Hand-over note after the visit to a land-survey firm

They map farms, quarries and river banks from ground with no runway. They want an unmanned survey aeroplane that takes off and lands vertically but cruises on its wing. We expect to sell 300 a year.

What they need:
- A survey camera looking straight down. Today's weighs 74 g and measures 38 x 38 x 36 mm; later ones weigh up to 250 g. The pilot also wants a live forward picture.
- It must run on the packs they own: 22.2 V, 7 Ah, 1.1 kg, 75 x 150 x 44 mm, with a 90 A plug.
- Cruise at about 18 m/s, and 20 minutes in the air per pack, including two minutes of hover.
- In hover, every source of lift needs at least 30% thrust in reserve for gusts.
- Turns and gusts to 3 g in forward flight.
- Take-off mass no more than 5.5 kg with the heaviest camera.
- Span no more than 2.1 m and length no more than 1.2 m. It travels in an estate car, so no packed piece may be longer than 1.2 m or wider than 0.7 m.
- Crews break things. A damaged drive must be exchangeable in the field with hand tools.
- Dry weather, full sun, up to 35 °C, with dust and cut grass about. A ground stand may be part of the kit if we need one.

Money: factory cost of €1,400 without pack and camera, and no more than €30,000 for all tooling. They compare us with hobby conversions, so price matters more to them than the last few minutes of flight.

## Design

**What hover and cruise ask for**

I size the lift for 4.8 kg, my estimate with wiring and a 250 g camera: 47 N. Cruise at 18 m/s on about 0.45 m² of wing needs a lift coefficient of 47 / (0.5 x 1.225 x 18² x 0.45) = 0.53, which is comfortable. A 3 g turn puts 141 N on the wing. Vertical flight sets the motors; packing sets the joints.

**Three rotors, two of which tilt**

Four fixed lift rotors and a cruise propeller would need five motors and controllers, and four stopped rotors would drag through every survey line. A tail-sitter needs fewer, but it would stand about a metre tall in the wind, with its survey camera looking at the horizon. I choose two front rotors that tilt forward for cruise and one fixed rear rotor that then stops. That is three motors and two tilt servos, which serves the cost aim.

The front rotors stand at x ±260. With 279 mm propellers pointing forward, the tips pass the pod by 260 − 139.5 − 82 = 38.5 mm.

**The rear rotor goes under the belly**

Above the pod, a 381 mm rotor would meet the V-tail: 180 mm out, the tail has risen to z 173, while the pod's back is at 124. The rotor would need a tall mast. Below, it is free. The motor is sunk in a bay, and the disc leans 5° with the belly and keeps at least 12 mm from it. The blades fold and trail in cruise.

The balance point is 4 mm ahead of the spar, the front rotors 158 ahead and the rear one 331 behind. The rear rotor therefore carries 154/489, about 31%, or 14.7 N. I estimate 23 N at its peak under the belly. Each front rotor carries about 16.5 N, including the download on the wing, against about 25 N at peak.

The price is that the rear rotor is the lowest point. Until it has legs, the aircraft needs a raised stand for take-off and landing.

**A tilt drive that comes off whole**

Each front motor sits on a bent aluminium bracket round a two-shaft servo. One cheek is driven by the spline; the other runs on a 4 x 9 x 4 bearing, so the output shaft isn't a cantilever. Motor and propeller weigh about 0.13 kg; even 0.17 kg with the bracket, 45 mm from the pivot, needs only 0.08 N m. The servo is rated at 0.7 N m; the rest is for side forces in transition, which are still to be worked out. It turns 90° in 0.3 s.

Tilting a spinning propeller also twists its support. A 22 g, 279 mm propeller has at most 0.00014 kg m²; at 10,000 rpm and 300°/s that makes 0.8 N m on average. So the carbon tube isn't only pinched: a pin crosses it in the adapter and a screw stops it in the clamp.

Peak thrust acts 63 mm ahead of the clamp's stop screw: 25 x 63 = 1,575 N mm. Over the 16 x 12 tube's 275 mm³ that is 6 MPa; even three times as much at the screw's hole is little for carbon.

To exchange the drive, the crew opens the grille under the nacelle, pulls the plugs, undoes the motor plug's strap, takes out the stop screw, loosens the clamp and draws the tube out.

**Breaking the wing at the nacelles**

A one-piece wing can't travel. I break it at x ±304, just outboard of the nacelles, so that no motor lead crosses a joint. A 14 x 12 carbon spar, 994 mm long, slides through sleeves. At the joint it stands alone. At 3 g each outer panel lifts about 44 N at 295 mm: 13 N m over 124 mm³, or 105 MPa. A second pin, 80 mm behind, holds the angle. One M3 screw through a tongue stops each wing from sliding off, and a floating plug joins the aileron's lead. The tail panels use the same lock.

**Foam that the tooling budget allows**

There are 17 moulded foam shapes. €30,000 leaves under €1,800 for each tool, which I don't expect to buy vented steam tools for bead foam. Closed-cell foam poured through a gate into simple moulds is cheaper to tool, but weighs 150 kg/m³. With bead-foam skins the aircraft would weigh about 3.85 kg, my specification figure. Poured solid it would be far too heavy, so the pod, wings and hatches are cored to a 4.5 mm skin. Wing ribs stand 25 mm apart and leave cells under 22 mm, so that a thumb doesn't break the skin. The belly is a 7 mm skid on ring ribs, for the stand's pads. That gives about 4.4 kg, or 4.8 kg with wiring and a 250 g camera.

**Flat and printed pieces for 300 a year**

Frames, decks and firewalls are 3 mm birch plywood, laser-cut, most of them with tabs or slots that locate them for glue. They need no tooling.

Joint ribs, root plates, tail joiner, motor bay and horns are printed in ASA, which stands sunlight. The nose cover and two radio hatches are thin domes, so they are sintered in PA12 and need no supports inside. Metal goes where screws clamp or motors get hot: milled 6061 for tube clamp, adapter and upper hub; cut 6061 for the rear motor plate; bent 5052 for the tilt brackets.

**Balancing two cameras with one battery**

A 250 g camera adds 176 g about 330 mm ahead of the balance point. Moving the 1.1 kg pack 53 mm aft cancels it. The pack sits on a plywood tray whose tabs drop into notches 10 mm apart, so five notches do it. Two straps hold it down under a magnetic hatch.

**Leads that let things open**

The power board feeds three 40 A speed controllers. The front ones have their fins in the open air under the nacelles; the rear one lies above its motor. Leads to each nacelle hang in a loop, so that the grille draws out 40 mm with its plugs on. The rear drive's leads have 100 mm of slack, so that it is plugged outside its bay. The surface servos' leads end in plugs under their covers.

These servos aren't glued. The foam grips each case, and a cover with a screw at each end of the case keeps it in. At its 0.3 N m peak a servo pulls its rod with 300 / 11 = 27 N, which puts under 1 MPa on foam that bears 2. It also presses one end of its 28.5 mm case on the cover with 300 / 28.5 = 10.5 N. Taken as a strip 20 mm wide between the screws, a 1 mm ABS cover would bend 0.8 mm there and let the surface turn 1.6°. Glass-epoxy of the same thickness is eight times as stiff: 0.1 mm and 0.2°. The covers are made as bare circuit boards, which need no tooling.

**Order of building**

The plywood box is glued first, with decks and electronics, and threaded on the sleeve and rear spar with the nacelle frames. It goes into the lower shell with the rear bay, tail joiner and wiring; then the upper shell closes it. The nose cover, rear drive and tilt units are bolted on afterwards and stay removable. Wings, tails and battery come last.

**Check against the brief**

- Vertical take-off and landing: missed until it has legs.
- Span and length: met, 1,880 and 1,060 mm of the 2,100 and 1,200 allowed.
- Packing: met, within 1,200 x 700 mm. The centre section is 1,060 mm long and 608 mm wide with the propellers turned fore and aft, the wings are 676 mm long with their pins, and the spar is 994 mm.
- Mass: 4.8 kg estimated without legs; to be weighed with them.
- Cameras and forward picture: met, for survey cameras up to 60 x 38 x 40 mm. With the mount's wall the widest take 2 x (60 + 40) = 200 mm of strap, so it is 250 mm long. A flight camera sits above the shelf.
- Battery: met in size and voltage. With all three motors at their 30 A peak the plug carries its full 90 A, and electronics and stalled servos add (11 + 36) / 22.2 = 2 A, which is too much. So the motors must be capped at 29 A each, and full thrust is for gusts only.
- Cruise speed and 20 minutes: to be tested.
- 30% hover reserve: about 50% estimated at the front rotors, the worst place, without legs; to be tested with them.
- 3 g: missed in turns at 18 m/s, which need a lift coefficient of 3 x 0.53 = 1.6, where a plain wing gives about 1.2. So the autopilot must be set to fly them at 23 m/s or more, where 1.6 x (18/23)² = 1.0 is enough. That costs power, and the propellers' pitch carries them only to 0.152 x 10,000 / 60 = 25 m/s, so whether they hold this speed in the turn is to be tested before release; if not, they need more pitch. A gust at 18 m/s stalls the wing at 1.2 / 0.53 = 2.3 g, so 3 g comes only in faster flight; recovery from that stall is to be tested. Strength is to be tested. At 105 MPa the spar has ample strength, as carbon tube bears 500 or more; glued joints and foam need a proof load.
- Field exchange: met, with hand tools. The rear drive comes down with its plate on four screws. A surface servo comes out once its rod's pin, two cover screws and its plug are undone; its hold in the foam is to be tested for play.
- Sun, heat and dust: to be tested. Motors and tilt servos are unsealed.
- Factory cost and tooling: not costed; both need quotes, against €1,400 and €30,000, before release. Three motors, simple foam moulds, and laser-cut and printed pieces serve it.

One weak spot I can't accept: it can't take off or land without a stand, which is still to be designed. Landing beside it would drive the spinning rear rotor into the ground near the crew, so the aircraft must get legs that keep this rotor clear; their size has to be worked out, and they cost drag and hover reserve. Their mass also takes hover past the motors' continuous rating, so its two minutes must be tested for heat at 35 °C; if the motors get too hot, larger ones must go in.

Weak spots that stay open: at 4.8 kg the rotors hover at their continuous rating, so the 5.5 kg limit isn't usable growth. The shallow V-tail gives a fin volume of only about 0.01, so unequal front thrust must help with yaw in cruise; yaw stability has to be worked out, and the tail panels enlarged if it falls short. The tilts have no brake, so it must be worked out where a rotor swings when its servo loses power, and a lock added if that endangers the flight.

Open point, not yet in the model below:
- Legs: no release without them.

design.py (build123d, millimetres) builds the pieces and their assembly, and ends with product, the parts list, where each made piece names the folder of its shop programs. Its other words: bodies: what moves as one, the first standing still; joins: how the copies of a body hold; joints: a tree, each at 0 in the pose drawn; stops: copies that meet at the end of a range; loops: pins that close a linkage; cables: drawn only; order: each copy with the way it comes from, and how far; show: about six seconds of the product at work; yearly: how many are made in a year; spec: the ratings, loads, sizes and flows of such a product; drives: what moves each axis; tools: tool points with their payload; balances: it walks, flies, swims or balances. Part 1 of 4:

FILE: design.py
"""Tilt-rotor survey aeroplane: x to the right wing, y to the nose, y = 0 on the main spar."""

import functools
import math
from bisect import bisect

from build123d import *
from build123d import SkipClean


SIDES = (1, -1)  # right, left
GLUE = 0.1  # bond line in slots and sockets
PRINT_PLAY = 0.2
M3_CLEAR, M3_INSERT, INSERT_L, WASHER_T = 3.4, 4, 4, 0.5
TAPPING_PILOT, TAPPING_CLEAR, TAPPING_HEAD = 1.8, 2.5, 4.8  # holes for a 2.2 tapping screw
LEAD_IN = 0.4

# Pod. Rows: y, half width, bottom, top, fullness above, fullness below, height of the widest line. All places along y
CHORD_Z = 89  # trailing edge, spars, and the seam between the shells
POD = [(-575, 2, 67, 71, 2, 2, 69), (-545, 17, 58, 83, 2, 2, 73), (-505, 33, 49, 96, 2.1, 2.1, 79), (-460, 44, 40, 108, 2.3, 2.5, 82), (-400, 53, 31, 118, 2.5, 2.9, 83),
       (-340, 58, 24, 123, 2.6, 3.3, 86), (-235, 67, 18, 130, 2.8, 3.3, 89), (-100, 80, 14, 139, 2.8, 3.1, 89), (0, 89, 11, 145, 2.6, 3.1, 89), (80, 90, 8, 146, 2.6, 3.1, 89),
       (160, 88, 9, 144, 2.6, 3.1, 89), (240, 80, 15, 137, 2.5, 2.9, 88), (305, 66, 26, 126, 2.4, 2.6, 85), (345, 51, 37, 113, 2.3, 2.4, 79), (370, 34, 48, 99, 2.1, 2.1, 74),
       (382, 18, 59, 86, 2, 2, 72), (385, 9, 65, 79, 2, 2, 72)]
TAIL_END, NOSE_JOINT, NOSE_END = POD[0][0], 305, POD[-1][0]
TAIL_SEAM_Z = 83
TAIL_LIP_X, TAIL_LIP_Y = 47.5, (-418, -348.5)  # outboard of the joiner the seam steps up to the tail's root, so that neither shell has an undercut there
SEAM = [(500, CHORD_Z), (-280, CHORD_Z), (-340, TAIL_SEAM_Z), (-470, TAIL_SEAM_Z), (-510, 78), (-590, 67)]  # y, z
FLOOR_Z = 24  # underside of the battery's floor
# Openings in the pod's ring ribs, in the front wall and toward the tail: y, half width, floor, roof, floor radius
RING_RIBS = [(263, 63, 36, 105, 24), (233, 68, FLOOR_Z, 105, 40), (203, 72, FLOOR_Z, 105, 40), (173, 74, FLOOR_Z, 105, 36), (143, 75, FLOOR_Z, 105, 36), (113, 76, FLOOR_Z, 105, 36),
             (38, 77, FLOOR_Z, 105, 32), (0, 76, FLOOR_Z, 105, 30), (-33, 73, FLOOR_Z, 105, 30), (-66, 70, FLOOR_Z, 105, 32),
             (-137, 63, 28, 103, 28), (-167, 60, 29, 103, 28), (-197, 57, 30, 103, 28), (-229.5, 54, 30, 102, 28)]
NOSE_RING, TAIL_WAY = (NOSE_JOINT, 51, 43, 105, 25), (-347, 42, 60, 100, 11)
ROOF_R = 11
# The mouldings are of closed-cell foam of 150 kg/m3 (about 60 MPa stiff, 2 MPa strong), poured through a gate. Solid, they would weigh five times as much as steam-moulded EPO;
# cored out between ribs they weigh about twice as much, and the rotors are placed for that mass
# No cell of a wing is wider than 22, so that its skin bears a thumb of 100 N. The belly is a thick skid on close ring ribs, and bears as much from a cradle's pad anywhere.
SKIN, BELLY, BILGE, RIB_T, RIB_PITCH = 4.5, 7, 0.2, 3.1, 25  # BILGE: the hollow is so much fuller than the belly, which thins the skid toward the sides
POD_BAYS = [((84, 293), 106, 55), ((-97, 73), 106, 76), ((-228, -107), 107, 59), ((-273, -231), 103, 35), ((-339, -284), 103, 35)]  # ends, roof, half width of that roof
BELLY_BAYS = [((-378, -342), 42), ((-430, -389), 41), ((-515, -454), 17.5)]  # ends, half width; under the tail joiner
CENTRE_RIBS, CENTRE_REAR = [89 + RIB_PITCH * k for k in range(7)], -162  # middles of the ribs, rear end of the hollows
NACELLE_RIBS, NACELLE_REAR = (CENTRE_RIBS[-1], 259, 278.5, 293), -142  # the same behind the nacelle and outboard of it
WING_RIBS, WING_REAR, WING_RIB_T = [*(307.5 + RIB_PITCH * k for k in range(23)), 874.5], -106, 3.2  # the outer wing's ribs are shallow, and fill less readily
TIP_CELL, TIP_CELL_Y, TIP_CELL_DRAFT = 22, (-90, -11), 2.5  # the hollow in each tip, open toward the wing: depth, ends, and how far its roof and floor close in

# Wing. Rows: x, leading edge, trailing edge, top, bottom, height of the chord. Chords
RIB_X, JOINT_X, TIP_X, HALF_SPAN = 295, 304, 876, 940
CENTRE_WING = [(100, 90, -210, 119, 69.5, CHORD_Z), (JOINT_X, 72, -178, 111, 75, CHORD_Z)]
OUTER_WING = [CENTRE_WING[1], (TIP_X, 40, -150, 104.5, 77.5, CHORD_Z)]
WING_TIP = [OUTER_WING[1], (892, 37, -149, 104.5, 78.5, CHORD_Z), (906, 28, -149, 105, 82, 91), (918, 13, -149, 106, 86.5, 94), (928, -8, -149, 107, 92.5, 97.5), (935, -32, -149, 108, 98, 101),
            (HALF_SPAN, -55, -149, 109, 101.5, 103.5)]
EDGE, TIP_EDGE = 2.4, 3.6  # thickness of trailing edges, and of the upturned tip's
FILLET_OUT, FILLET_UP, FILLET_DOWN, FILLET_NOSE, FILLET_TAIL = 14, 6, 9, 9, 20
NACELLE_X = 260
# A domed crown between two creases, and steep flanks that run out on the wing. Rows: y, top, bottom, then x and z of the crease, of the flank's knee and of its foot
NACELLE = [(-90, 102, 83, 5, 101, 6, 99.5, 9, 97), (-75, 108, 82, 6.5, 107, 7.5, 105.5, 11, 102), (-45, 117.5, 80, 10.5, 115.5, 12, 112.5, 17, 107.5), (-15, 125, 78, 14.5, 121.5, 16.5, 115, 21.5, 109.5),
           (15, 129, 76, 17, 124.5, 19.5, 116, 23, 110), (50, 131, 74, 18, 126, 21, 116, 22, 108), (85, 131, 74, 18, 126, 21, 116, 22, 108)]
NACELLE_ROUND = 0.45  # radius of the lower corners, as a share of the half width
FIREWALL_Y = NACELLE[-1][0]

# V-tail. Rows: distance from the root point, leading edge, trailing edge, half thickness. Chords
TAIL_ROOT_X, TAIL_RISE = 34, 30
TAIL_JOINT = 8
TAIL = [(TAIL_JOINT, -352, -522, 11), (90, -365, -521, 9.8), (165, -387, -520, 8.2), (222, -411, -519, 6.4), (262, -432, -519, 5), (288, -451, -518, 3.7), (305, -468, -517, 2.6), (318, -486, -516, 1.8)]

# Hatches and openings in the pod's back
HATCH_Z, HATCH_GAP = 114, 0.3  # ledge on which both foam hatches lie
HATCH_JOINT = 74
# Right halves in plan. The front corners are cut off, so that neither hatch goes in end for end
MAIN_HATCH, FRONT_HATCH = [(71, -100), (71, 66), (63, HATCH_JOINT)], [(50, HATCH_JOINT), (50, 262), (30, 297)]
OPENING = [(56, -84), (54, -40), (54, 4), (63, 16), (63, 64), (54, 73), (45, 73), (45, 262), (33, 281)]  # under both; widest where fingers pull the motors' plugs
HATCH_PLATE_W, HATCH_PLATE_Y, PLATE_EAR, PLATE_NOTCH = 98, (72, 90), 20, (52, 9)  # the ear carries the main hatch's front magnet, the notch bares the battery's plug
MAGNET_D, MAGNET_H = 10, 3
# Each hatch has two magnets behind and one in front, and lifts there with about 16 N: the front one by a hole, the main one then by a notch.
# Of two stacks that lie abreast the right one has north up and the left one south, so that their fields cancel at the compass, 175 away
MAIN_MAGNETS, FRONT_MAGNETS = [(62.5, -20), (-62.5, -20), (0, 53)], [(38, 82), (-38, 82), (0, 289)]
FINGER_D, FINGER_Y, FINGER_LIP, FINGER_NOTCH = 22, 266, 8, (26, 12)  # thickness of the lip over the finger; the notch's width and depth
GPS_OUTLINE = [(44, -108), (54, -120), (54, -148), (42, -228)]
GPS_FLOOR, GPS_Y, GPS_SCREWS = 112, -185, [(43, -124), (35, -217)]
RADIO_OUTLINE = [(24, -236), (30, -244), (30, -337), (24, -345)]
RADIO_FLOOR, RADIO_Y, RADIO_SCREWS = 108, -280, [(22, -248), (22, -333)]
GPS_LEAD, RADIO_LEAD = (0, -122), (0, -326)  # holes in the trays' floors
TRAY_T, LID_T, LID_BOSS_D, LID_SEAT, LEAD_HOLE = 1, 1.2, 7, 8, 12  # LID_SEAT: height of the tray's bosses
RAIL_PANEL, RAIL_BEVEL = (10, 3), 1.2  # sunk square in the rear end of each tail socket: size, depth; the bevel round that end and the square
VENT_W, VENT_Z, VENT_Y = 38, 97, -440  # recess for the receiver's antenna mount
WHIP_X, WHIP_Z, WHIP_D, WHIP_L = 4.5, 101, 2, 60
BUTTON_Y, BUTTON_Z, BUTTON_D, BUTTON_L = -368, 119.5, 12, 18  # arming button

# Spars, bought carbon tubes: outside diameter, bore
SLEEVE, MAIN_SPAR, OUTER_SPAR, REAR_SPAR, TAIL_SPAR = (16, 14.2), (14, 12), (14, 13), (8, 6.1), (6, 4)
MAIN_SPAR_L, WING_SLEEVE_END, OUTER_SPAR_X, OUTER_SPAR_L = 994, 540, 500, 350  # the main spar lies free between the outer ones, with 6 of room for all that the span is off
REAR_SPAR_Y, WING_PIN_D, WING_PIN_L = -80, 6, 80
TAIL_SPAR_Y, TAIL_SPAR_ENDS = -444, (-24, 190)
TAIL_STRIP_W, TIP_PEG = 16, 6

# Wing and tail joints
ROOT_PLATE_T, RIB_WALL = 2, 1.2
ROOT_WINDOWS = [((14, 52), 14), ((-72, -52), 18), ((-122, -88), 12)]  # ends, height
# A tongue on each root plate slides into a slot. The lock screw holds in an insert in the slot's roof, and stands through the tongue as a pin
TONGUE_W, TONGUE_T, TONGUE_TIP, TONGUE_HOLE = 12, 4, 4, 3.6
TONGUE_PLAY, TONGUE_CHAMFER, SLOT_LEAD_IN, SLOT_ROOF = 0.35, 0.8, 0.6, 5  # the play lies all round
LOCK_SEAT = TONGUE_T / 2 + TONGUE_PLAY + SLOT_ROOF  # of the screw's head
WING_LOCK = (RIB_X + 4.5, -42, 98)  # middle of the tongue, on the screw's axis
TAIL_LOCK = (1.5, -460, 0)  # the same, in the tail panel's own frame: between its spar and its hinge line
LOCK_WELL = (27.5, 11)  # x and diameter of the way through the foam to that screw
WING_PLUG_Y, TAIL_PLUG_Y = -19, -389
PLUG, PLUG_IN, SOCKET = (14, 8, 2.8), 8, (15, 10.4, 5.2)  # three-pin servo connector: length, width, height
PLUG_FLANGE, PLUG_FLOAT, PLUG_LEAD_IN = (1, 14, 8.5), 0.4, 0.6  # at a joint the plug floats on a bed of silicone, and its flange takes the push
RAIL_Y, RAIL_STEP_Y, RAIL_HALF, RAIL_T, RAIL_INNER_X = (-522, -348), -432, 12, 1.6, 21
RAIL_WINDOWS, RAIL_WINDOW_H = [(-427, -401), (-378, -358)], 12  # lightening holes in the joiner's plates
POWER_CHANNEL = (55, NACELLE_X), (12, 31), (83, 99)  # straight, so that the leads slide in it
AILERON_CHANNEL = (11, 7)  # width, height: a servo socket passes

# Control surfaces
THROW, HINGE_GAP, END_GAP, HINGE_BEVEL = 20, 2, 1.5, 15
AILERON_X, AILERON_Y, AILERON_HINGES, AILERON_SERVO_X = (450, 850), -112, WING_RIBS[7::7], 580
RUDDER_X, RUDDER_Y, RUDDER_HINGES, RUDDER_SERVO_X = (11, 255), -472, (35, 130, 228), 55
HINGE_D, HINGE_L, HINGE_BLOCK = 3, 15, (15, 20)  # width and length of the solid foam round each point
ROD_RUN, SERVO_DROP, ARM_L = 68, 2.5, 11  # the servo's axis lies ahead of the hinge and below it; arm and horn are equally long
ROD_D, ROD_PITCH, ROD_THREAD, ROD_IN = 2, 0.4, 10, 6  # M2 at both ends, of which so much is screwed into the clevis
CLEVIS, CLEVIS_SLOT = (16, 4.7, 4), (6, 1.7)  # length from the pin, width, height; the slot's depth and width
CLEVIS_PIN, CLEVIS_TIP, CLEVIS_CHEEK = 1.6, 1.2, (CLEVIS[1] - CLEVIS_SLOT[1]) / 2  # diameters of the pin and of its threaded tip
ARM_X, ARM_T = 12.2, 1.5  # the arm's inner face, from the servo's ears
HORN_Y, HORN_UP = (-22, -6), 3  # the horn's foot, from the hinge
SERVO_L, SERVO_W, SERVO_EARS, SERVO_AXIS, SERVO_UP, SERVO_DOWN, SERVO_EAR_T = 28.5, 13, 39, 7, 7, 19, 2  # 17 g wing servo
SERVO_BOSS_D, SERVO_BOSS_H, SERVO_SPLINE_D = 11, 2.5, 4.8
COVER_X, COVER_Y, COVER_T = (-40, 19), (-30, 19), 1
COVER_SCREWS, COVER_BOSS = [(-7, -26.8), (-7, 12.3)], (6, 6.5)  # a screw at each end of the servo's case, which the cover keeps in; the boss's diameter and height
# Each servo keeps its own short lead, and plugs into an extension beside it, under the cover
LEAD_BAY_X, LEAD_BAY_Y = (-37, 1 - SERVO_DOWN), (-19.8, 16.5)
SERVO_SOCKET = (LEAD_BAY_X[0] + GLUE + SOCKET[2] / 2, -5, 1)  # its mouth, which faces aft

# Plywood frames: y of the rear face, half width, floor, roof, floor radius
PLY, TAB, TAB_PLAY = 3, 14, 0.2
FRONT_FRAME, REAR_FRAME = (76, 76, 17, HATCH_Z - PLY, 36), (-103, 67, 23, 108, 32)
BAY_FRAMES, BULKHEAD_TOP = ((-280, 52, 30, 103, 28), (-385, 44, 40, 90, 26)), 66  # the rear one ends under the tail joiner
BOX_HALF, BOX_Y = 42, (REAR_FRAME[0] + PLY, FRONT_FRAME[0])  # between the side panels, between the frames
FLOOR_END, FLOOR_CORNER, DECK_Z = 245, 9, 83
FRONT_DECK_Y, REAR_DECK_Y = (12, 74), (-76, -24)
FLOOR_TABS, FRONT_DECK_TABS, REAR_DECK_TABS, PANEL_TABS = (-70, -15, 50), (22, 60), (-62, -42), (48, 72)

# The battery sticks on a tray, between a stop and a handle, whose two tabs drop into a row of notches in the floor
BATTERY, BATTERY_R, BATTERY_Y = (75, 150, 44), 3, 151  # as drawn, the balance point lies 4 ahead of the spar, at a quarter of the mean chord
TRIM_PITCH, TRIM_NOTCHES = 10, range(-7, 2)  # five notches aft balance a camera of 250 g
TRAY_END, TRAY_TAB, TRAY_TAB_X = BATTERY[1] / 2 + 0.5, 10, 20  # inner faces of stop and handle; their tabs
STOP_W, STOP_H, HANDLE_H, HANDLE_WINDOW = 2 * TRAY_TAB_X + TRAY_TAB, 16, 63, (34, 40)
STRAP_Y, STRAP_W, STRAP_T = (99, 188), 16, 1.2  # round the floor's tongue, under the front hatch; the front one moves aft with the tray
PAD, PAD_T = (68, 140), 2

# Nacelle frames and motor tube
NACELLE_HALF, NACELLE_FLOOR, NACELLE_ROOF = 13.5, 79, 124.5  # between the ribs
NACELLE_RIB = [(FIREWALL_Y, NACELLE_FLOOR), (FIREWALL_Y, 118), (40, 118), (-12, 102), (-88, 97), (-88, 82), (-20, NACELLE_FLOOR)]
# The room between the ribs, and the narrower one above it for the tube's end and the tilt servo's lead: y and z of their roofs
NACELLE_ROOM, TUBE_ROOM, TUBE_ROOM_W = [(36, NACELLE_ROOF), (20, 122), (10, 108), (-20, 106), (-20, 100), (-72, 100), (-72, 81.5)], [(20, 122), (-12, 119.5), (-20, 117)], 19
FIREWALL_T, FIREWALL, FORMER_Y, FORMER_Z = 6, (42, 54, 12), 38, (96, 122)
FIREWALL_TABS, FORMER_TAB = ((88, 10), (110, 10)), (108, 10)  # height, width
GRILLE_W, GRILLE_Y, GRILLE_Z = 30, (14, FIREWALL_Y), (74.5, NACELLE_FLOOR)
GRILLE_SEAT, GRILLE_SCREWS, GRILLE_GRIP = (10, 5), [(5.5, 19), (-5.5, 19)], 2  # the seat's length and height
TUBE, TUBE_L = (16, 12), 135
TILT_Y, TILT_Z, TILT_RANGE = 158, 110, (-90, 10)
CLAMP_T, CLAMP_BODY, NUT_PLATE = 8, (28, 29), (26, 28, 3.04)
CLAMP_BOLTS = [(9, 10.5), (-9, 10.5), (-9, -10.5)]  # one jaw has no bolt and stays free to close
TUBE_SCREW_HOLE = 3.1  # a screw opposite the slit clocks and stops the tube; it ends within the tube's wall
CLAMP_LUG, CLAMP_PINCH, SLIT, INSIDE_R = (14, 24.5), 20.6, 2.4, 3  # lug's width and depth, pinch screw below the axis
AIR_INLET, PLUG_STRAP_W = (19, 87), 6  # width and top of the firewall's notch for cooling air and the motor's leads; the strap that holds their plug

# Tilt unit, about the pivot
TILT_SERVO = (40, 40, 20)  # across, along the tube, high
TILT_REAR, TILT_COLLAR_D, TILT_COLLAR_H, TILT_SPLINE_D, TILT_SPLINE_H = -30, 10, 0.7, 5.9, 3.2
FORK_W, FORK_H, FORK_TIP, FORK_FLOOR, FORK_SCREWS = 45, 22, -13, 4, (-24, 5.5)
STEM_D, STEM_END, STEM_DROP, STEM_PINCH, STEM_SLIT, STEM_LEAD = 22, -51, 16.5, (-45.5, 12.5), 14, 12
TUBE_END, CROSS_PIN_Y, CROSS_PIN, CROSS_PIN_HOLE = -33, -37.5, (2.5, 22), 2.48
TILT_LEAD_Z, TILT_SLEEVE = 3.8, (3.6, 2.5)  # the servo's own lead leaves its rear face by a sleeve, and passes 1.5 over the cross pin
BRACKET_W, BRACKET_L, BRACKET_TOP, BRACKET_T, BRACKET_R, CHEEK_R = 58, 36, 19, 3.04, 3.2, 12
CHEEK_X = BRACKET_W / 2 - BRACKET_T
DISC_D, DISC_CIRCLE, SHIM = 21, 14, 0.5  # the shim is chosen to take up what the bent bracket is off in width
PIVOT_BEARING = (4, 9, 4, 5.6)  # 684: bore, outside, width, over the inner ring

# Motors, from their mounting faces: bell diameter, base height, top of the bell's wall, top of its cone, seat diameter, stator diameter and height
FRONT_MOTOR, REAR_MOTOR = (36, 6, 30, 37, 20, 28, 14), (42, 6, 27, 33, 22, 35, 15)
FRONT_MOTOR_HOLES, REAR_MOTOR_HOLES = (25, 19), (25, 25)  # M3 crosses
MOTOR_BEARING, MOTOR_THREAD, MOTOR_LEAD_Z = (4, 9, 4), 4, 3
PROP_SEAT, STUD_D, STUD_END = 45, 6, 68
FRONT_PROP, REAR_PROP = (279, 152), (381, 140)  # diameter and pitch: 11 x 6 and 15 x 5.5 inch
PROP_HUB, NUT_SINK, BLADE_CAMBER = (21, 10), (15.5, 6), 0.05
FRONT_BLADE = [(8, 13), (30, 17), (60, 25), (90, 30), (120, 26), (FRONT_PROP[0] / 2, 12)]  # radius, chord
REAR_BLADE = [(34, 11), (55, 21), (85, 30), (125, 28), (165, 19), (REAR_PROP[0] / 2, 8)]

# Rear rotor, about the middle of its blades
# Its disc slopes with the belly, front edge down, and so keeps 12 from it at the blades' roots and 20 at their tips, which thrust lifts by 4.
# The aircraft hovers 2 degrees nose up, with 31% of its weight on this rotor: 14.7 N at 4.8 kg, with loom and full payload.
REAR_Y, REAR_LEAN, REAR_TURN = -331, 5, 21
HUB_W, HUB_T, HUB_GAP, HUB_SPACER, HUB_PIVOT, HUB_SCREWS, HUB_END_R = 18, 2.66, 5, 33, 24, 12, 5
BLADE_EYE, BLADE_T, BLADE_NECK, FOLD = 12, 3.95, 11, 99
BLADE_BUSH, BLADE_WASHER, BLADE_PLAY = (5, 3.1), (10, 5.1), 0.04  # outside and bore; the screw clamps the bush, and the blade swings on it
REAR_SEAT = HUB_GAP / 2 + HUB_T
REAR_Z = (REAR_SEAT + 3) * math.cos(math.radians(REAR_LEAN)) + (HUB_PIVOT * math.sin(math.radians(REAR_TURN)) + 2.5) * math.sin(math.radians(REAR_LEAN))  # a screw's head is at z = 0
REAR_MOUNT = REAR_SEAT + REAR_MOTOR[3]
MOTOR_PLATE, MOTOR_PLATE_SCREWS = (62, 72, 2.28), (52, 62)
BAY_OUTLINE = [(36, BAY_FRAMES[0][0]), (45, BAY_FRAMES[0][0] - 12), (36, BAY_FRAMES[1][0] + PLY)]
BAY_ROOF, BAY_WALL, BAY_RIM_CHAMFER, BAY_WINDOWS = 58, 1.4, 0.5, [(66, 52), (36, 88)]
# The rear speed controller lies fins down in a cradle on the middle of the motor plate, under a strap
CRADLE_L, CRADLE_FOOT, CRADLE_SEAT, CRADLE_LIP, CRADLE_WALL, CRADLE_SCREWS = 68, 5, 10.4, 3, 1.4, [(8, 30.5), (-8, -30.5)]
CRADLE_ARCH, CRADLE_ARCH_PITCH, CRADLE_STRAP_W = (13, 3.2), 17, 12  # arches in its rails, for the strap and for cooling air

# Video antenna on the left nacelle
MAST_W, MAST_Y, MAST_TAIL, MAST_FOOT, MAST_BORE = 12, -30, 19, 104, 7
FAIRING_D, FAIRING_Z, FAIRING_TAIL, FAIRING_T = 50, (165.5, 194), 55, 1
MAST_TOP, VIDEO_ANTENNA = FAIRING_Z[0] + 1.6, (24, 14, 20)  # diameter, height, stem

# Nose
NOSE_BASE_T, NOSE_WALL, NOSE_SPIGOT = 2, 1, 6
NOSE_SCREWS, NOSE_INLET = [(44, 88), (36, 56)], (42, 71, 11)  # x, z of the right ones; the inlet's diameter
CAMERA, CAMERA_Y, CAMERA_Z, LENS_D = (38, 36, 38), 334, 72, 24  # it looks straight down; the second size lies along its axis
SHELF_W, SHELF_SLOT, CHIN_WINDOW = 60, LENS_D + 2, 40  # the shelf and the room over it take a camera of up to 60 x 38 x 40
FPV, FPV_Y, FPV_Z, FPV_LENS = 19, 326, 104, (12, 19)
MOUNT_T, MOUNT_WALL, MOUNT_SCREW_X, CAMERA_STRAP = 2.5, 2, 26, (79, 12)  # the strap's z and width
# The pitot tube lies beside the lens and higher than it, out of its view; its holes lie ahead of the air that the nose dams up
PITOT_D, PITOT_X, PITOT_Z, PITOT_Y = 4, -20, 47, (294, NOSE_END + 100)
CAMERA_LEAD_D, CAMERA_LEAD_Z = 14, 63  # hole for the plug in the camera's side

# Electrics
BOARD, BOARD_Y, BOARD_HOLES, STANDOFF_H = (80, 60, 1.6), 43, (70, 50), 6
BOARD_R, BOARD_SCREW_HOLE, PIN_PLAY = 3, 3.2, 0.3
BOARD_Z = DECK_Z + PLY + STANDOFF_H
# Amass plugs: width, height, pitch of the poles, length of the keyed nose, length of the plug's grip. The key's chamfered side is minus
XT90, XT30, MR30 = (21, 10, 10.9, 10, 18), (10, 5.2, 5, 6, 8), (13.4, 5.2, 3, 6, 12)
# Their board sockets XT90PW-M and XT30PW-F, from the pins: hole of a pin, end of the body, the anchor legs' distance ahead and apart, and their holes
XT90_FEET, XT30_FEET = (3.8, 24.6, 9.4, 18.9, (1.4, 0.6)), (1.9, 8, 5, 11, (1, 1))
BATTERY_PINS, ESC_PINS_X, FRONT_ESC_PINS_Y, REAR_ESC_PINS_Y = (-6, 18), 32, 12, -3  # on the board
BOARD_OUTLETS, OUTLET_Y = {"radio": -25, "video": -16.5, "autopilot": 0, "servos": 18}, -25
PILOT, PILOT_Y, PILOT_HOLES, DAMPER_SPREAD = (44, 44, 14), sum(REAR_DECK_Y) / 2, 30.5, (60, 40)
DAMPER, DAMPER_NECK, DAMPER_FLANGE, DAMPER_WALL = (10, 8), 5, (7, 1.5), 0.7  # four hollow balls of 0.5 N/mm carry 45 g at 34 Hz; the rotors turn at 100 Hz and more
TRAY_Z = DECK_Z + PLY + DAMPER[1]
PILOT_SOCKET_Z = TRAY_Z + PLY + 4
ESC, ESC_Y = (24, 50, 5.5), 58
ESC_FINS, ESC_FIN_T, ESC_FIN_COUNT = (18, 6), 1, 7  # width and height of the heat sink, which stands 1.5 out of the nacelle
ESC_MOUTHS = (-5.5, 8), (5.7, 10)  # x, y of the supply and the throttle socket on its back
GPS, RADIO, RECEIVER, VIDEO, AIRSPEED = (50, 50, 14), (28, 53, 10), (32, 20, 9), (22, 36, 8), (18, 28, 9)
RECEIVER_Y, RECEIVER_Z = -56, 70  # on the left side panel
# Video transmitter and airspeed sensor lie crosswise on two steps of the belly, in the open under the front hatch and in the air from the nose's inlets
STEP_Y, STEP_X = 278.5, 10
VIDEO_AT, AIRSPEED_AT, NIPPLE_L, NIPPLE_PITCH = (-13, STEP_Y, RING_RIBS[0][2]), (30, STEP_Y, PITOT_Z - AIRSPEED[2] / 2), 4, 8


# ---------------------------------------------------------------- plain solids and sections


def slab(xs, ys, zs):
    """A box between two values of each of x, y and z."""
    low = [min(pair) for pair in (xs, ys, zs)]
    return Solid.make_box(*(abs(b - a) for a, b in (xs, ys, zs)), Plane(low))


def rod(d, start, end):
    way = Vector(end) - Vector(start)
    return Solid.make_cylinder(d / 2, way.length, Plane(start, z_dir=way))


def prism(axis, corners, ends):
    """A polygon drawn out along "x", "y" or "z"; the corners give the other two coordinates in order."""
    k = "xyz".index(axis)
    outline = Wire.make_polygon([(*c[:k], ends[0], *c[k:]) for c in corners])
    return Solid.extrude(Face(outline), Vector(*[(ends[1] - ends[0]) * (i == k) for i in range(3)]))


def about(middle, size):
    return middle - size / 2, middle + size / 2


def symmetric(corners):
    """A right half outline and its mirror image."""
    return [*corners, *[(-x, v) for x, v in reversed(corners) if x]]


def both(places):
    return [(side * x, *rest) for x, *rest in places for side in SIDES]


def paired(*solids):
    return [s for solid in solids for s in (solid, solid.mirror(Plane.YZ))]


def steps(a, b, count):
    return [a + (b - a) * k / count for k in range(count + 1)]


def row_at(rows, at):
    """The row at any station, on curves that pass through the given rows and never overshoot them."""
    k = min(max(bisect([r[0] for r in rows], at) - 1, 0), len(rows) - 2)

    def rate(i):
        return [(b - a) / (rows[i + 1][0] - rows[i][0]) for a, b in zip(rows[i], rows[i + 1])]

    def slope(i):
        if i in (0, len(rows) - 1):
            return rate(min(i, len(rows) - 2))
        return [2 * p * q / (p + q) if p * q > 0 else 0 for p, q in zip(rate(i - 1), rate(i))]

    h = rows[k + 1][0] - rows[k][0]
    t = (at - rows[k][0]) / h
    return [(1 + 2 * t) * (1 - t) ** 2 * a + t * (1 - t) ** 2 * h * p + t * t * (3 - 2 * t) * b + t * t * (t - 1) * h * q
            for a, b, p, q in zip(rows[k], rows[k + 1], slope(k), slope(k + 1))]


def oval(y, half, low, high, full_above, full_below, mid, count=24):
    """A section of the pod: fullness 2 is an ellipse, 5 nearly square."""
    points = []
    for k in range(count):
        s, c = math.sin(2 * math.pi * k / count), -math.cos(2 * math.pi * k / count)
        n, rise = (full_above, high - mid) if c > 0 else (full_below, mid - low)
        r = (abs(s) ** n + abs(c) ** n) ** (-1 / n)
        points.append(Vector(half * r * s, y, mid + rise * r * c))
    return Wire([Edge.make_spline(points, periodic=True, parameters=list(range(count + 1)))])


def nacelle_section(y, top, low, crease_x, crease_z, knee_x, knee_z, half, foot):
    r = NACELLE_ROUND * half
    corner = r * (1 - math.sqrt(0.5))
    right, left = ([Vector(side * x, y, z) for x, z in ((crease_x, crease_z), (knee_x, knee_z), (half, foot), (half, low + r), (half - corner, low + corner), (half - r, low))] for side in SIDES)
    left.reverse()
    return Wire([Edge.make_three_point_arc(left[-1], (0, y, top), right[0]), Edge.make_spline(right[:3], parameters=[0, 1, 2]), Edge.make_line(*right[2:4]), Edge.make_three_point_arc(*right[3:]),
                 Edge.make_line(right[-1], left[0]), Edge.make_three_point_arc(*left[:3]), Edge.make_line(*left[2:4]), Edge.make_spline(left[3:], parameters=[0, 1, 2])])


def pod_side(y, z):
    """How far out the pod's skin lies at y and z."""
    _, half, low, high, full_above, full_below, mid = row_at(POD, y)
    n, rise = (full_above, high - mid) if z > mid else (full_below, mid - low)
    return half * (1 - abs((z - mid) / rise) ** n) ** (1 / n)


def pod_top(x, y):
    _, half, _, high, n, _, mid = row_at(POD, y)
    return mid + (high - mid) * (1 - abs(x / half) ** n) ** (1 / n)


def foil_height(u, depth, edge=EDGE):
    """The NACA four-digit thickness line at the fraction u of the chord, opened to a blunt trailing edge."""
    return (depth - 0.15 * edge) * (2.969 * u ** 0.5 - 1.26 * u - 3.516 * u ** 2 + 2.843 * u ** 3 - 1.036 * u ** 4) + u * edge / 2


def foil_points(x, nose, tail, top, bottom, mid, edge=EDGE, count=9):
    """An aerofoil, from the trailing edge over the top and back."""
    points = []
    for k in range(-count, count + 1):
        u = (1 - math.cos(0.75 * math.pi * k / count)) / (1 - math.cos(0.75 * math.pi))
        points.append(Vector(x, nose + (tail - nose) * u, mid + math.copysign(foil_height(u, top - mid if k < 0 else mid - bottom, edge), -k)))
    return points


def closed(points):
    return Wire([Edge.make_spline(points, parameters=list(range(len(points)))), Edge.make_line(points[-1], points[0])])


def foil(*row, **shape):
    return closed(foil_points(*row, **shape))


def tail_foil(at, grown=0):
    _, nose, tail, half = row_at(TAIL, max(at, TAIL_JOINT))
    return foil(at, nose + grown, tail - grown, half + grown, -half - grown, 0, edge=EDGE + 2 * grown)


def tub(y, half, low, high, radius, roof=ROOF_R):
    """A section of the pod's room, or the outline of a frame."""
    outline = Face(Wire.make_polygon([(-half, y, low), (half, y, low), (half, y, high), (-half, y, high)]))
    outline = outline.fillet_2d(radius, [v for v in outline.vertices() if abs(v.Z - low) < 1e-6])
    return outline.fillet_2d(roof, [v for v in outline.vertices() if abs(v.Z - high) < 1e-6]).outer_wire()


def set_at(origin, z_dir, x_dir=None):
    return Plane(origin=origin, x_dir=x_dir, z_dir=z_dir).location


def sided(side, place, flat=False):
    """A place on the right, or its image on the left, for a piece that is symmetric about its own XZ plane (flat: its XY plane)."""
    plane = Plane(place)
    origin, x_dir, z_dir = (Vector(side * v.X, v.Y, v.Z) for v in (plane.origin, plane.x_dir, plane.z_dir))
    return set_at(origin, z_dir * (side if flat else 1), x_dir)


UP, DOWN, FORE, AFT, RIGHT, LEFT = (0, 0, 1), (0, 0, -1), (0, 1, 0), (0, -1, 0), (1, 0, 0), (-1, 0, 0)
TAIL_PLACE = Pos(TAIL_ROOT_X, 0, CHORD_Z) * Rot(0, -TAIL_RISE, 0)  # the right panel: x along its span, z square to it


# ---------------------------------------------------------------- skin


@functools.cache
def pod_skin():
    return Solid.make_loft([oval(*row_at(POD, y)) for y in steps(TAIL_END, NOSE_JOINT, 22)])


@functools.cache
def nose_skin(wall=0):
    length = NOSE_END - NOSE_JOINT
    rows = [row_at(POD, NOSE_JOINT + length * math.sin(t)) for t in steps(0, math.pi / 2, 5)]
    return Solid.make_loft([oval(y - wall * (y - NOSE_JOINT) / length, half - wall, low + wall, high - wall, *rest) for y, half, low, high, *rest in rows])


@functools.cache
def centre_wing_skin():
    """The right centre wing, with its root fillet running out on the pod."""
    def section(out, swell):
        points = foil_points(*row_at(CENTRE_WING, CENTRE_WING[0][0]))
        for _ in range(3):
            rows = [row_at(CENTRE_WING, pod_side(p.Y, p.Z) + FILLET_OUT) for p in points]
            points = [foil_points(*row)[k] for k, row in enumerate(rows)]
        swollen = [foil_points(x, nose + swell * FILLET_NOSE, tail - swell * FILLET_TAIL, top + swell * FILLET_UP, bottom - swell * FILLET_DOWN, mid)[k]
                   for k, (x, nose, tail, top, bottom, mid) in enumerate(rows)]
        return [Vector(pod_side(p.Y, p.Z) + out, p.Y, p.Z) for p in swollen]

    fillet_lines = [section(-1.5, 1.2), section(2.2, 0.55), section(7, 0.16), section(FILLET_OUT, 0)]
    buried = closed([Vector(50, p.Y, p.Z) for p in fillet_lines[0]])
    lines = [closed(points) for points in fillet_lines]
    end = foil(*row_at(CENTRE_WING, RIB_X))
    skins = [Shell.make_loft([buried, lines[0]], ruled=True), Shell.make_loft(lines), Shell.make_loft([lines[-1], end], ruled=True)]
    solid = Solid(Shell([Face(buried), *(f for s in skins for f in s.faces()), Face(end)])).fix()
    nacelle = Solid.make_loft([nacelle_section(*row_at(NACELLE, y)) for y in steps(NACELLE[0][0], FIREWALL_Y, 7)])
    return solid.fuse(Pos(NACELLE_X, 0, 0) * nacelle)


@functools.cache
def body_skin():
    return pod_skin().fuse(*paired(centre_wing_skin()))


@functools.cache
def wing_skin():
    return Solid.make_loft([foil(*row_at(OUTER_WING, x)) for x in (JOINT_X + ROOT_PLATE_T, TIP_X)], ruled=True)


@functools.cache
def tip_skin():
    return Solid.make_loft([foil(*row, edge=edge) for row, edge in zip(WING_TIP, steps(EDGE, TIP_EDGE, len(WING_TIP) - 1))])


@functools.cache
def tail_skin():
    return Solid.make_loft([tail_foil(s) for s in (TAIL_JOINT + ROOT_PLATE_T, 100, 180, 245, 290, TAIL[-1][0])])


def above_seam(reach=400):
    return prism("x", [*SEAM, (SEAM[-1][0], reach), (SEAM[0][0], reach)], (-reach, reach))


# ---------------------------------------------------------------- what the foam is moulded round


def tail_corner(span, across):
    """x and z of a point of the right tail panel's frame."""
    point = (TAIL_PLACE * Pos(span, 0, across)).position
    return point.X, point.Z


def teardrop(width, tail, y=0):
    """A round nose about y, with flanks that meet the given distance behind it. The edge there is rounded"""
    r = width / 2
    touch = Vector(r * math.sqrt(1 - (r / tail) ** 2), y - r * r / tail)
    other, end = Vector(-touch.X, touch.Y), Vector(0, y - tail)
    outline = Face(Wire([Edge.make_three_point_arc(touch, (0, y + r), other), Edge.make_line(other, end), Edge.make_line(end, touch)]))
    return outline.fillet_2d(1, outline.vertices().sort_by(Axis.Y)[:1])


def drawn_up(face, zs):
    return Solid.extrude(Pos(0, 0, zs[0]) * face, (0, 0, zs[1] - zs[0]))


def shrunk(outline, by):
    """A symmetric outline in plan, moved in all round."""
    wire = Wire.make_polygon([(x, y, 0) for x, y in symmetric(outline)])
    return Face(wire.offset_2d(-by, Kind.INTERSECTION) if by else wire)


def rail_section(play=0):
    """The tail joiner's right rail, seen from behind: its outer face carries the panel."""
    inner, half = RAIL_INNER_X - play, RAIL_HALF + play
    return [tail_corner(TAIL_JOINT + play, half), (inner, tail_corner(-8, half)[1]), (inner, TAIL_SEAM_Z), tail_corner(-8, -half), tail_corner(TAIL_JOINT + play, -half)]


def pod_inside(ys):
    rows = [row_at(POD, y) for y in steps(*ys, 3)]
    return Solid.make_loft([oval(y, half - SKIN, low + BELLY, high - SKIN, above, below + BILGE, mid) for y, half, low, high, above, below, mid in rows])


def wing_bay(rows, xs, front, rear):
    """The hollow between two ribs and two values of y; without a front it reaches into the nose."""
    def section(x, nose, tail, top, bottom, mid):
        ys = steps(nose - 2 * SKIN if front is None else front, rear, 5)
        upper, lower = ([Vector(x, y, mid + way * (foil_height((nose - y) / (nose - tail), depth) - SKIN)) for y in ys] for way, depth in ((1, top - mid), (-1, mid - bottom)))
        return Wire([Edge.make_spline(upper), Edge.make_line(upper[-1], lower[-1]), Edge.make_spline(lower[::-1]), Edge.make_line(lower[0], upper[0])])

    return Solid.make_loft([section(*row_at(rows, x)) for x in xs], ruled=True)


def wing_bays(rows, ribs, rear, rib_t=RIB_T):
    """Two hollows between each pair of ribs, ahead of the spar's web and behind it."""
    return [wing_bay(rows, (a + rib_t / 2, b - rib_t / 2), *ys) for a, b in zip(ribs, ribs[1:]) for ys in ((None, rib_t / 2), (-rib_t / 2, rear))]


@functools.cache
def shell_bays():
    def between_ribs(start, end):
        ys = sorted([start, end, *(y for rib, *_ in RING_RIBS if start < rib < end for y in about(rib, RIB_T))])
        return zip(ys[::2], ys[1::2])

    pod = [pod_inside(ys).cut(slab(about(0, 2 * half), (ys[0] - 1, ys[1] + 1), (roof, 200))) for ends, roof, half in POD_BAYS for ys in between_ribs(*ends)]
    for xs, (*_, top) in (((-100, 100), VIDEO_AT), ((STEP_X, 100), AIRSPEED_AT)):
        pod = [bay.cut(slab(xs, (RING_RIBS[0][0], NOSE_JOINT), (0, top))) if bay.center().Y > RING_RIBS[0][0] else bay for bay in pod]
    belly = [pod_inside(ys) & slab(about(0, 2 * half), (ys[0] - 1, ys[1] + 1), (0, CHORD_Z)) for ys, half in BELLY_BAYS]
    behind_nacelle = [wing_bay(CENTRE_WING, (a + RIB_T / 2, b - RIB_T / 2), NACELLE_RIB[-2][0] - RIB_T - GLUE, NACELLE_REAR) for a, b in zip(NACELLE_RIBS, NACELLE_RIBS[1:-1])]
    return [*pod, *belly, *paired(*wing_bays(CENTRE_WING, CENTRE_RIBS, CENTRE_REAR), *behind_nacelle, *wing_bays(CENTRE_WING, NACELLE_RIBS[-2:], NACELLE_REAR))]


def ring_opening(row, ys, inset=0):
    y, half, low, high, radius = row
    half, low, high, floor, roof = half - inset, low + inset, high - inset, 0.7 * radius, 0.7 * ROOF_R
    return prism("y", symmetric([(half - floor, low), (half, low + floor), (half, high - roof), (half - roof, high)]), [y + end for end in ys])


def ring_seat(row, ys, play=0):
    y, half, low, high, radius = row
    return Solid.extrude(Face(tub(y + ys[0], half + play, low - play, high + play, radius)), (0, ys[1] - ys[0], 0))


def nacelle_room():
    rib_x = NACELLE_HALF - GLUE, NACELLE_HALF + PLY + GLUE
    rib = [(y + (1 if y == FIREWALL_Y else -GLUE), z + math.copysign(GLUE, z - CHORD_Z)) for y, z in NACELLE_RIB]
    middle = prism("x", [rib[0], (rib[0][0], NACELLE_ROOF), *NACELLE_ROOM, rib[-1]], about(0, 2 * NACELLE_HALF))
    tube_end = prism("x", [(TUBE_ROOM[0][0], CHORD_Z), *TUBE_ROOM, (TUBE_ROOM[-1][0], CHORD_Z)], about(0, TUBE_ROOM_W))
    return Pos(NACELLE_X, 0, 0) * middle.fuse(tube_end).fuse(prism("x", rib, rib_x)).fuse(prism("x", rib, [-x for x in rib_x]))


@functools.cache
def pod_rooms():
    """Seats of the frames and spars, and cable channels, in groups whose members don't touch. Each opens on the seam."""
    frames, box = (FRONT_FRAME, REAR_FRAME, *BAY_FRAMES), about(0, 2 * (BOX_HALF + PLY + GLUE))
    return [
        [*(ring_opening(row, (-5, PLY + 6), inset=3) for row in frames), *(ring_opening(row, about(0, RIB_T + 1)) for row in RING_RIBS),
         ring_opening(NOSE_RING, (-13, -NOSE_SPIGOT), inset=0.5), *paired(nacelle_room())],
        [*(ring_seat(row, (-GLUE, PLY + GLUE), GLUE) for row in frames), ring_seat(NOSE_RING, (-NOSE_SPIGOT - 0.5, 1)), *paired(slab(*POWER_CHANNEL)),
         *spar_seat(SLEEVE[0], -JOINT_X, JOINT_X, [side * x for x in CENTRE_RIBS for side in SIDES]), rod(REAR_SPAR[0] + 2 * GLUE, (-JOINT_X, REAR_SPAR_Y, CHORD_Z), (JOINT_X, REAR_SPAR_Y, CHORD_Z)),
         slab(about(0, 2 * JOINT_X), about(WING_PLUG_Y, AILERON_CHANNEL[0]), about(CHORD_Z, AILERON_CHANNEL[1]))],
        [slab(box, (BOX_Y[0] - 1, BOX_Y[0] + 30), (FLOOR_Z, CHORD_Z)), slab(box, (BOX_Y[1] - 6, BOX_Y[1] + 1), (FLOOR_Z, CHORD_Z)), ring_opening(TAIL_WAY, (0, 9))]]


def under_tails(inner, ys):
    """All that lies under the tail panels' middle planes, from x = inner outward."""
    slope = math.tan(math.radians(TAIL_RISE))
    return paired(prism("y", [(inner, 70), *((x, CHORD_Z + (x - TAIL_ROOT_X) * slope) for x in (inner, 70)), (70, 70)], ys))


def tail_lips():
    """The lower shell rises there, and bears the tail's roots from below."""
    return under_tails(TAIL_LIP_X, TAIL_LIP_Y)


def tail_notches():
    """The upper shell's tail sockets, and its seats for the joiner's rails, are open down to the seam."""
    under_rail = slab((RAIL_INNER_X - GLUE, TAIL_ROOT_X), (RAIL_Y[0] - 20, TAIL_LOCK[1]), (60, TAIL_SEAM_Z + 1))
    return [*under_tails(tail_corner(TAIL_JOINT - 1, 0)[0], (RAIL_Y[0], TAIL_LIP_Y[1] + GLUE)), *paired(under_rail)]


@functools.cache
def tail_room():
    """Seat of the tail joiner, with the sockets of both panels' roots."""
    top, corner = rail_section(GLUE)[0], rail_section(GLUE)[-1]
    socket = TAIL_PLACE * Solid.extrude(Face(tail_foil(TAIL_JOINT - 1, grown=0.5)), (45, 0, 0))
    with BuildPart() as room:
        add(prism("y", symmetric([top, corner, (30, 60)]), (RAIL_STEP_Y, RAIL_Y[1] + 2)))
        add(paired(prism("y", rail_section(GLUE), (RAIL_Y[0] - 20, RAIL_STEP_Y))))
        add(slab(about(0, 2 * RAIL_INNER_X + 12), (TAIL_SPAR_Y - 6, RAIL_STEP_Y + 1), (66, 93)))
        add(slab(about(0, 16), (VENT_Y - 1, RAIL_STEP_Y + 1), (80, WHIP_Z + 2)))  # for the antennas' leads
        add(paired(socket))
    return room.part


def cored(half, hollows):
    """One shell with its hollows, which open on the seam and nowhere else."""
    def on_seam(face):
        return face.geom_type == GeomType.PLANE and seam.distance_to(face.center()) < 1e-3 and abs(face.normal_at().Z) > 0.9

    seam = above_seam().shell()
    mouths = [face for hollow in hollows for face in hollow.faces() if on_seam(face)]
    rims = [rim for face in half.faces() if on_seam(face) for rim in face.cut(*mouths).faces()]
    return Solid(Shell([*rims, *(face for solid in (half, *hollows) for face in solid.faces() if not on_seam(face))])).fix()


def belly_openings():
    return [drawn_up(shrunk(BAY_OUTLINE, -GLUE), (0, CHORD_Z + 1)), *paired(slab(about(NACELLE_X, GRILLE_W + 2 * PRINT_PLAY), (GRILLE_Y[0], GRILLE_Y[1] + 1), (70, NACELLE_FLOOR + 1)))]


def back_openings():
    """Ways from the room up into the recesses of the pod's back."""
    return [drawn_up(shrunk(OPENING, 0), (CHORD_Z + 1, HATCH_Z + 1)),
            *(rod(LEAD_HOLE, (*at, CHORD_Z + 1), (*at, floor + 1)) for at, floor in ((GPS_LEAD, GPS_FLOOR), (RADIO_LEAD, RADIO_FLOOR))),
            rod(BUTTON_D + 2 * GLUE, (0, BUTTON_Y, CHORD_Z + 1), (0, BUTTON_Y, BUTTON_Z + 1)),
            *paired(rod(MAST_BORE, (NACELLE_X, MAST_Y, CHORD_Z + 10), (NACELLE_X, MAST_Y, MAST_FOOT + 1)))]


def back_recesses(top=160):
    magnets = [rod(MAGNET_D + 2 * GLUE, (*at, HATCH_Z - MAGNET_H), (*at, HATCH_Z + 1)) for at in (*MAIN_MAGNETS[:2], FRONT_MAGNETS[2])]
    mast = drawn_up(teardrop(MAST_W + 2 * PRINT_PLAY, MAST_TAIL + 0.7, MAST_Y), (MAST_FOOT, top))
    well = rod(LOCK_WELL[1], (LOCK_WELL[0], TAIL_LOCK[1], 95), (LOCK_WELL[0], TAIL_LOCK[1], top))
    return [drawn_up(shrunk([*MAIN_HATCH, *FRONT_HATCH], 0), (HATCH_Z, top)),
            slab(about(0, HATCH_PLATE_W + 2 * GLUE), (HATCH_PLATE_Y[0] - GLUE, HATCH_PLATE_Y[1] + GLUE), (HATCH_Z - PLY, HATCH_Z + 1)),
            drawn_up(shrunk(GPS_OUTLINE, 0), (GPS_FLOOR, top)), drawn_up(shrunk(RADIO_OUTLINE, 0), (RADIO_FLOOR, top)),
            rod(BUTTON_D + 3.5, (0, BUTTON_Y, BUTTON_Z), (0, BUTTON_Y, top)),
            slab(about(0, VENT_W), (RAIL_Y[0], VENT_Y), (VENT_Z, top)), *magnets, *paired(well, Pos(NACELLE_X, 0, 0) * mast)]


def servo_pocket(x, y, z):
    """For a servo that lies flat with its output toward the tip; x at its ears, y and z on its axis. It opens downward."""
    zs, front = (-30, SERVO_W / 2), SERVO_AXIS  # the foam grips both ends of the case
    rear = SERVO_AXIS - SERVO_L
    return [Pos(x, y, z) * s for s in (
        slab((-SERVO_DOWN - PRINT_PLAY, SERVO_UP + 1), (rear, front), zs),
        slab((-PRINT_PLAY, SERVO_EAR_T + PRINT_PLAY), about((front + rear) / 2, SERVO_EARS + 1), zs),
        slab((SERVO_UP, ARM_X + 4.5), (-14, front), zs),
        slab(LEAD_BAY_X, LEAD_BAY_Y, zs),
        slab(COVER_X, COVER_Y, (-30, -SERVO_W / 2)),
        *(rod(COVER_BOSS[0] + 2 * GLUE, (*at, -30), (*at, COVER_BOSS[1] - SERVO_W / 2)) for at in COVER_SCREWS))]


def spar_groove(d, xs, y, z):
    """A round-bottomed groove that opens downward."""
    r = d / 2 + GLUE
    return rod(2 * r, (xs[0], y, z), (xs[1], y, z)).fuse(slab(xs, about(y, 2 * r), (z - 30, z)))

def hinge_holes(places, y, z, way):
    return [rod(HINGE_D + GLUE, (x, y, z), (x, y + way * (HINGE_L + 0.5), z)) for x in places]


def surface_notch(xs, y, z):
    return slab((xs[0] - END_GAP, xs[1] + END_GAP), (y - 150, y + HINGE_GAP / 2), about(z, 60))


def surface_wedge(xs, y, z):
    """What a control surface takes of its panel: the nose is bevelled so that it can swing."""
    nose = y - HINGE_GAP / 2
    back = nose - 28 * math.tan(math.radians(HINGE_BEVEL))
    return prism("x", [(nose, z - 2), (nose, z + 2), (back, z + 30), (y - 150, z + 30), (y - 150, z - 30), (back, z - 30)], xs)


def horn_slot(servo_x, y, z):
    return slab(about(servo_x + ARM_X + ARM_T / 2, ARM_T + 2 * PRINT_PLAY), (y + HORN_Y[0] - GLUE, y + HORN_Y[1] + GLUE), about(z, 60))


def tail_strip(play=0):
    return slab((0, TAIL_SPAR_ENDS[1] + 5 - play), about(TAIL_SPAR_Y, TAIL_STRIP_W - 2 * play), (-30, -TAIL_SPAR[0] / 2))


def spar_seat(d, start, end, ribs=WING_RIBS[2:-1:2]):
    """In lengths: saddles in the ribs, and the edge of the web between them."""
    xs = [start, *sorted(x for x in ribs if start < x < end), end]
    return [rod(d + 2 * GLUE, (a, 0, CHORD_Z), (b, 0, CHORD_Z)) for a, b in zip(xs, xs[1:])]


@functools.cache
def wing_rooms():
    """All that the outer wing's shells enclose, in groups whose members don't overlap."""
    servo = Pos(AILERON_SERVO_X, AILERON_Y + ROD_RUN, CHORD_Z - SERVO_DROP)
    pin_end, lead_bay = JOINT_X + WING_PIN_L / 2 + 1, [AILERON_SERVO_X + x for x in LEAD_BAY_X]
    bosses = [servo * slab((COVER_X[0] - 2, COVER_X[1] + 2), (COVER_Y[0] - 2, COVER_Y[1] + 2), (-30, 30)), slab((JOINT_X, pin_end + 3), about(REAR_SPAR_Y, WING_PIN_D + 6), about(CHORD_Z, 60)),
              *(slab(about(x, HINGE_BLOCK[0]), (AILERON_Y, AILERON_Y + HINGE_BLOCK[1]), about(CHORD_Z, 60)) for x in AILERON_HINGES)]
    return [[cell for bay in wing_bays(OUTER_WING, WING_RIBS, WING_REAR, WING_RIB_T) for cell in bay.cut(*bosses).solids()],
            [surface_notch(AILERON_X, AILERON_Y, CHORD_Z), *spar_seat(SLEEVE[0], JOINT_X, WING_SLEEVE_END + 1),
             rod(WING_PIN_D + 2 * GLUE, (JOINT_X, REAR_SPAR_Y, CHORD_Z), (pin_end, REAR_SPAR_Y, CHORD_Z)), slab((JOINT_X, lead_bay[1]), about(WING_PLUG_Y, AILERON_CHANNEL[0]), about(CHORD_Z, AILERON_CHANNEL[1]))],
            [*spar_seat(OUTER_SPAR[0], WING_SLEEVE_END, TIP_X + 1), *hinge_holes(AILERON_HINGES, AILERON_Y, CHORD_Z, 1),
             slab(lead_bay, (servo.position.Y + LEAD_BAY_Y[1] - 1, WING_PLUG_Y), about(CHORD_Z, AILERON_CHANNEL[1]))],
            *([pocket] for pocket in servo_pocket(*servo.position))]


def tail_pockets():
    lead = slab((0, RUDDER_SERVO_X + COVER_X[0] + 5), about(TAIL_PLUG_Y, AILERON_CHANNEL[0]), (-30, AILERON_CHANNEL[1] / 2))
    return [tail_strip(), lead, spar_groove(TAIL_SPAR[0], (0, TAIL_SPAR_ENDS[1] + 1), TAIL_SPAR_Y, 0), *servo_pocket(RUDDER_SERVO_X, RUDDER_Y + ROD_RUN, -SERVO_DROP)]


def hatch_plan(outline):
    return drawn_up(shrunk(outline, HATCH_GAP), (HATCH_Z, 160))


def hatch_pockets(outline, magnets, solid):
    """The hollow under a hatch, which leaves the foam round the finger's grip solid, and the seats of its magnets."""
    ys = outline[0][1], outline[-1][1]
    bosses = [slab(about(x, MAGNET_D + 8), about(y, MAGNET_D + 8), (0, 200)) for x, y in magnets]
    hollow = (pod_inside(ys) & drawn_up(shrunk(outline, SKIN), (HATCH_Z - 1, 200))).cut(*bosses).cut(solid)
    return [hollow, *(rod(MAGNET_D + 2 * GLUE, (*at, HATCH_Z - 1), (*at, HATCH_Z + MAGNET_H)) for at in magnets)]


def finger_hole():
    """The hole in the front hatch, and the collar round it."""
    return [rod(d, (0, FINGER_Y, z), (0, FINGER_Y, 150)) for d, z in ((FINGER_D, HATCH_Z - 1), (FINGER_D + 12, pod_top(0, FINGER_Y) - FINGER_LIP))]


def finger_notch():
    """The notch under the main hatch's front edge, and the wall round it."""
    width, depth = FINGER_NOTCH
    return [slab(about(0, width + 2 * wall), (HATCH_JOINT - depth - wall, HATCH_JOINT + 1), (HATCH_Z - 1 - wall, top)) for wall, top in ((0, pod_top(0, HATCH_JOINT) - FINGER_LIP), (SKIN, 200))]


def mirrored(right):
    with BuildPart() as left:
        add(right.mirror(Plane.YZ), clean=False)
    return left.part


# ---------------------------------------------------------------- moulded foam


def pod_shell(half, hollows, *groups):
    with BuildPart() as shell:
        add(cored(half, hollows), clean=False)
        with SkipClean():
            for rooms in groups:
                add(rooms, mode=Mode.SUBTRACT, clean=False)
    return shell.part


@functools.cache
def make_upper_shell():
    return pod_shell(body_skin() & above_seam(), [bay & above_seam() for bay in shell_bays()], *pod_rooms(), tail_notches(), [*back_openings(), tail_room()], back_recesses())


@functools.cache
def make_lower_shell():
    return pod_shell(body_skin() - above_seam().cut(*tail_lips()), [bay - above_seam() for bay in shell_bays()], *pod_rooms(), [*belly_openings(), tail_room()])


def foam_hatch(outline, magnets, grip, solid):
    with BuildPart() as hatch:
        add(pod_skin())
        add(hatch_plan(outline), mode=Mode.INTERSECT)
        add(hatch_pockets(outline, magnets, solid), mode=Mode.SUBTRACT)
        add(grip, mode=Mode.SUBTRACT)
    return hatch.part


def make_main_hatch():
    return foam_hatch(MAIN_HATCH, MAIN_MAGNETS, *finger_notch())


def make_front_hatch():
    return foam_hatch(FRONT_HATCH, FRONT_MAGNETS, *finger_hole())


def under_wing_seam():
    """The bottom shell ends at the aileron's hinge line, so that the whole trailing edge belongs to the top one."""
    return slab((RIB_X, HALF_SPAN), (AILERON_Y + HINGE_GAP / 2, FIREWALL_Y), (0, CHORD_Z))


def wing_shell(mode):
    with BuildPart() as shell, SkipClean():
        add(wing_skin())
        add(under_wing_seam(), mode=mode)
        for rooms in wing_rooms():
            add(rooms, mode=Mode.SUBTRACT, clean=False)
    return shell.part


@functools.cache
def make_right_wing_top():
    return wing_shell(Mode.SUBTRACT)


@functools.cache
def make_right_wing_bottom():
    return wing_shell(Mode.INTERSECT)


def tip_cell():
    x, nose, tail, top, bottom, mid = WING_TIP[0]
    return wing_bay([WING_TIP[0], (x + TIP_CELL, nose, tail, top - TIP_CELL_DRAFT, bottom + TIP_CELL_DRAFT, mid)], (x, x + TIP_CELL), *TIP_CELL_Y[::-1])


@functools.cache
def make_right_wing_tip():
    with BuildPart() as tip:
        add(tip_skin())
        add(tip_cell(), mode=Mode.SUBTRACT)
        with BuildSketch(Plane.YZ.offset(TIP_X)):  # peg, which lies in the spar's groove
            with Locations((0, CHORD_Z)):
                Circle(OUTER_SPAR[0] / 2)
        extrude(amount=-TIP_PEG)
    return tip.part


@functools.cache
def make_right_aileron():
    with BuildPart() as aileron:
        add(wing_skin())
        add(surface_wedge(AILERON_X, AILERON_Y, CHORD_Z), mode=Mode.INTERSECT)
        add([horn_slot(AILERON_SERVO_X, AILERON_Y, CHORD_Z), *hinge_holes(AILERON_HINGES, AILERON_Y, CHORD_Z, -1)], mode=Mode.SUBTRACT)
    return aileron.part


@functools.cache
def make_right_tail():
    with BuildPart() as tail:
        add(tail_skin())
        add(surface_notch((0, RUDDER_X[1]), RUDDER_Y, 0), mode=Mode.SUBTRACT)
        add(tail_pockets(), mode=Mode.SUBTRACT)
        add(hinge_holes(RUDDER_HINGES, RUDDER_Y, 0, 1), mode=Mode.SUBTRACT)
    return tail.part


@functools.cache
def make_right_tail_strip():
    with BuildPart() as strip:  # covers the spar
        add(tail_skin())
        add(tail_strip(GLUE), mode=Mode.INTERSECT)
    return strip.part


def make_ruddervator():
    with BuildPart() as surface:  # the same on both sides
        add(tail_skin())
        add(surface_wedge(RUDDER_X, RUDDER_Y, 0), mode=Mode.INTERSECT)
        add([horn_slot(RUDDER_SERVO_X, RUDDER_Y, 0), *hinge_holes(RUDDER_HINGES, RUDDER_Y, 0, -1)], mode=Mode.SUBTRACT)
    return surface.part


def make_left_wing_top():
    return mirrored(make_right_wing_top())


def make_left_wing_tip():
    return mirrored(make_right_wing_tip())


def make_left_wing_bottom():
    return mirrored(make_right_wing_bottom())


def make_left_aileron():
    return mirrored(make_right_aileron())


def make_left_tail():
    return mirrored(make_right_tail())


def make_left_tail_strip():
    return mirrored(make_right_tail_strip())




def frame_outline(row):
    """A frame's outline, laid flat."""
    return Face(Plane.XZ.to_local_coords(tub(0, *row[1:])))


def window(xs, ys, radius):
    """Cuts a window into the open sketch."""
    with Locations((sum(xs) / 2, sum(ys) / 2)):
        RectangleRounded(abs(xs[1] - xs[0]), abs(ys[1] - ys[0]), radius, mode=Mode.SUBTRACT)


def slots(places, width, height):
    """Cuts slots for tabs of that size into the open sketch."""
    with Locations(*places):
        Rectangle(width + TAB_PLAY, height + TAB_PLAY, mode=Mode.SUBTRACT)


def holes(places, d):
    with Locations(*places):
        Circle(d / 2, mode=Mode.SUBTRACT)
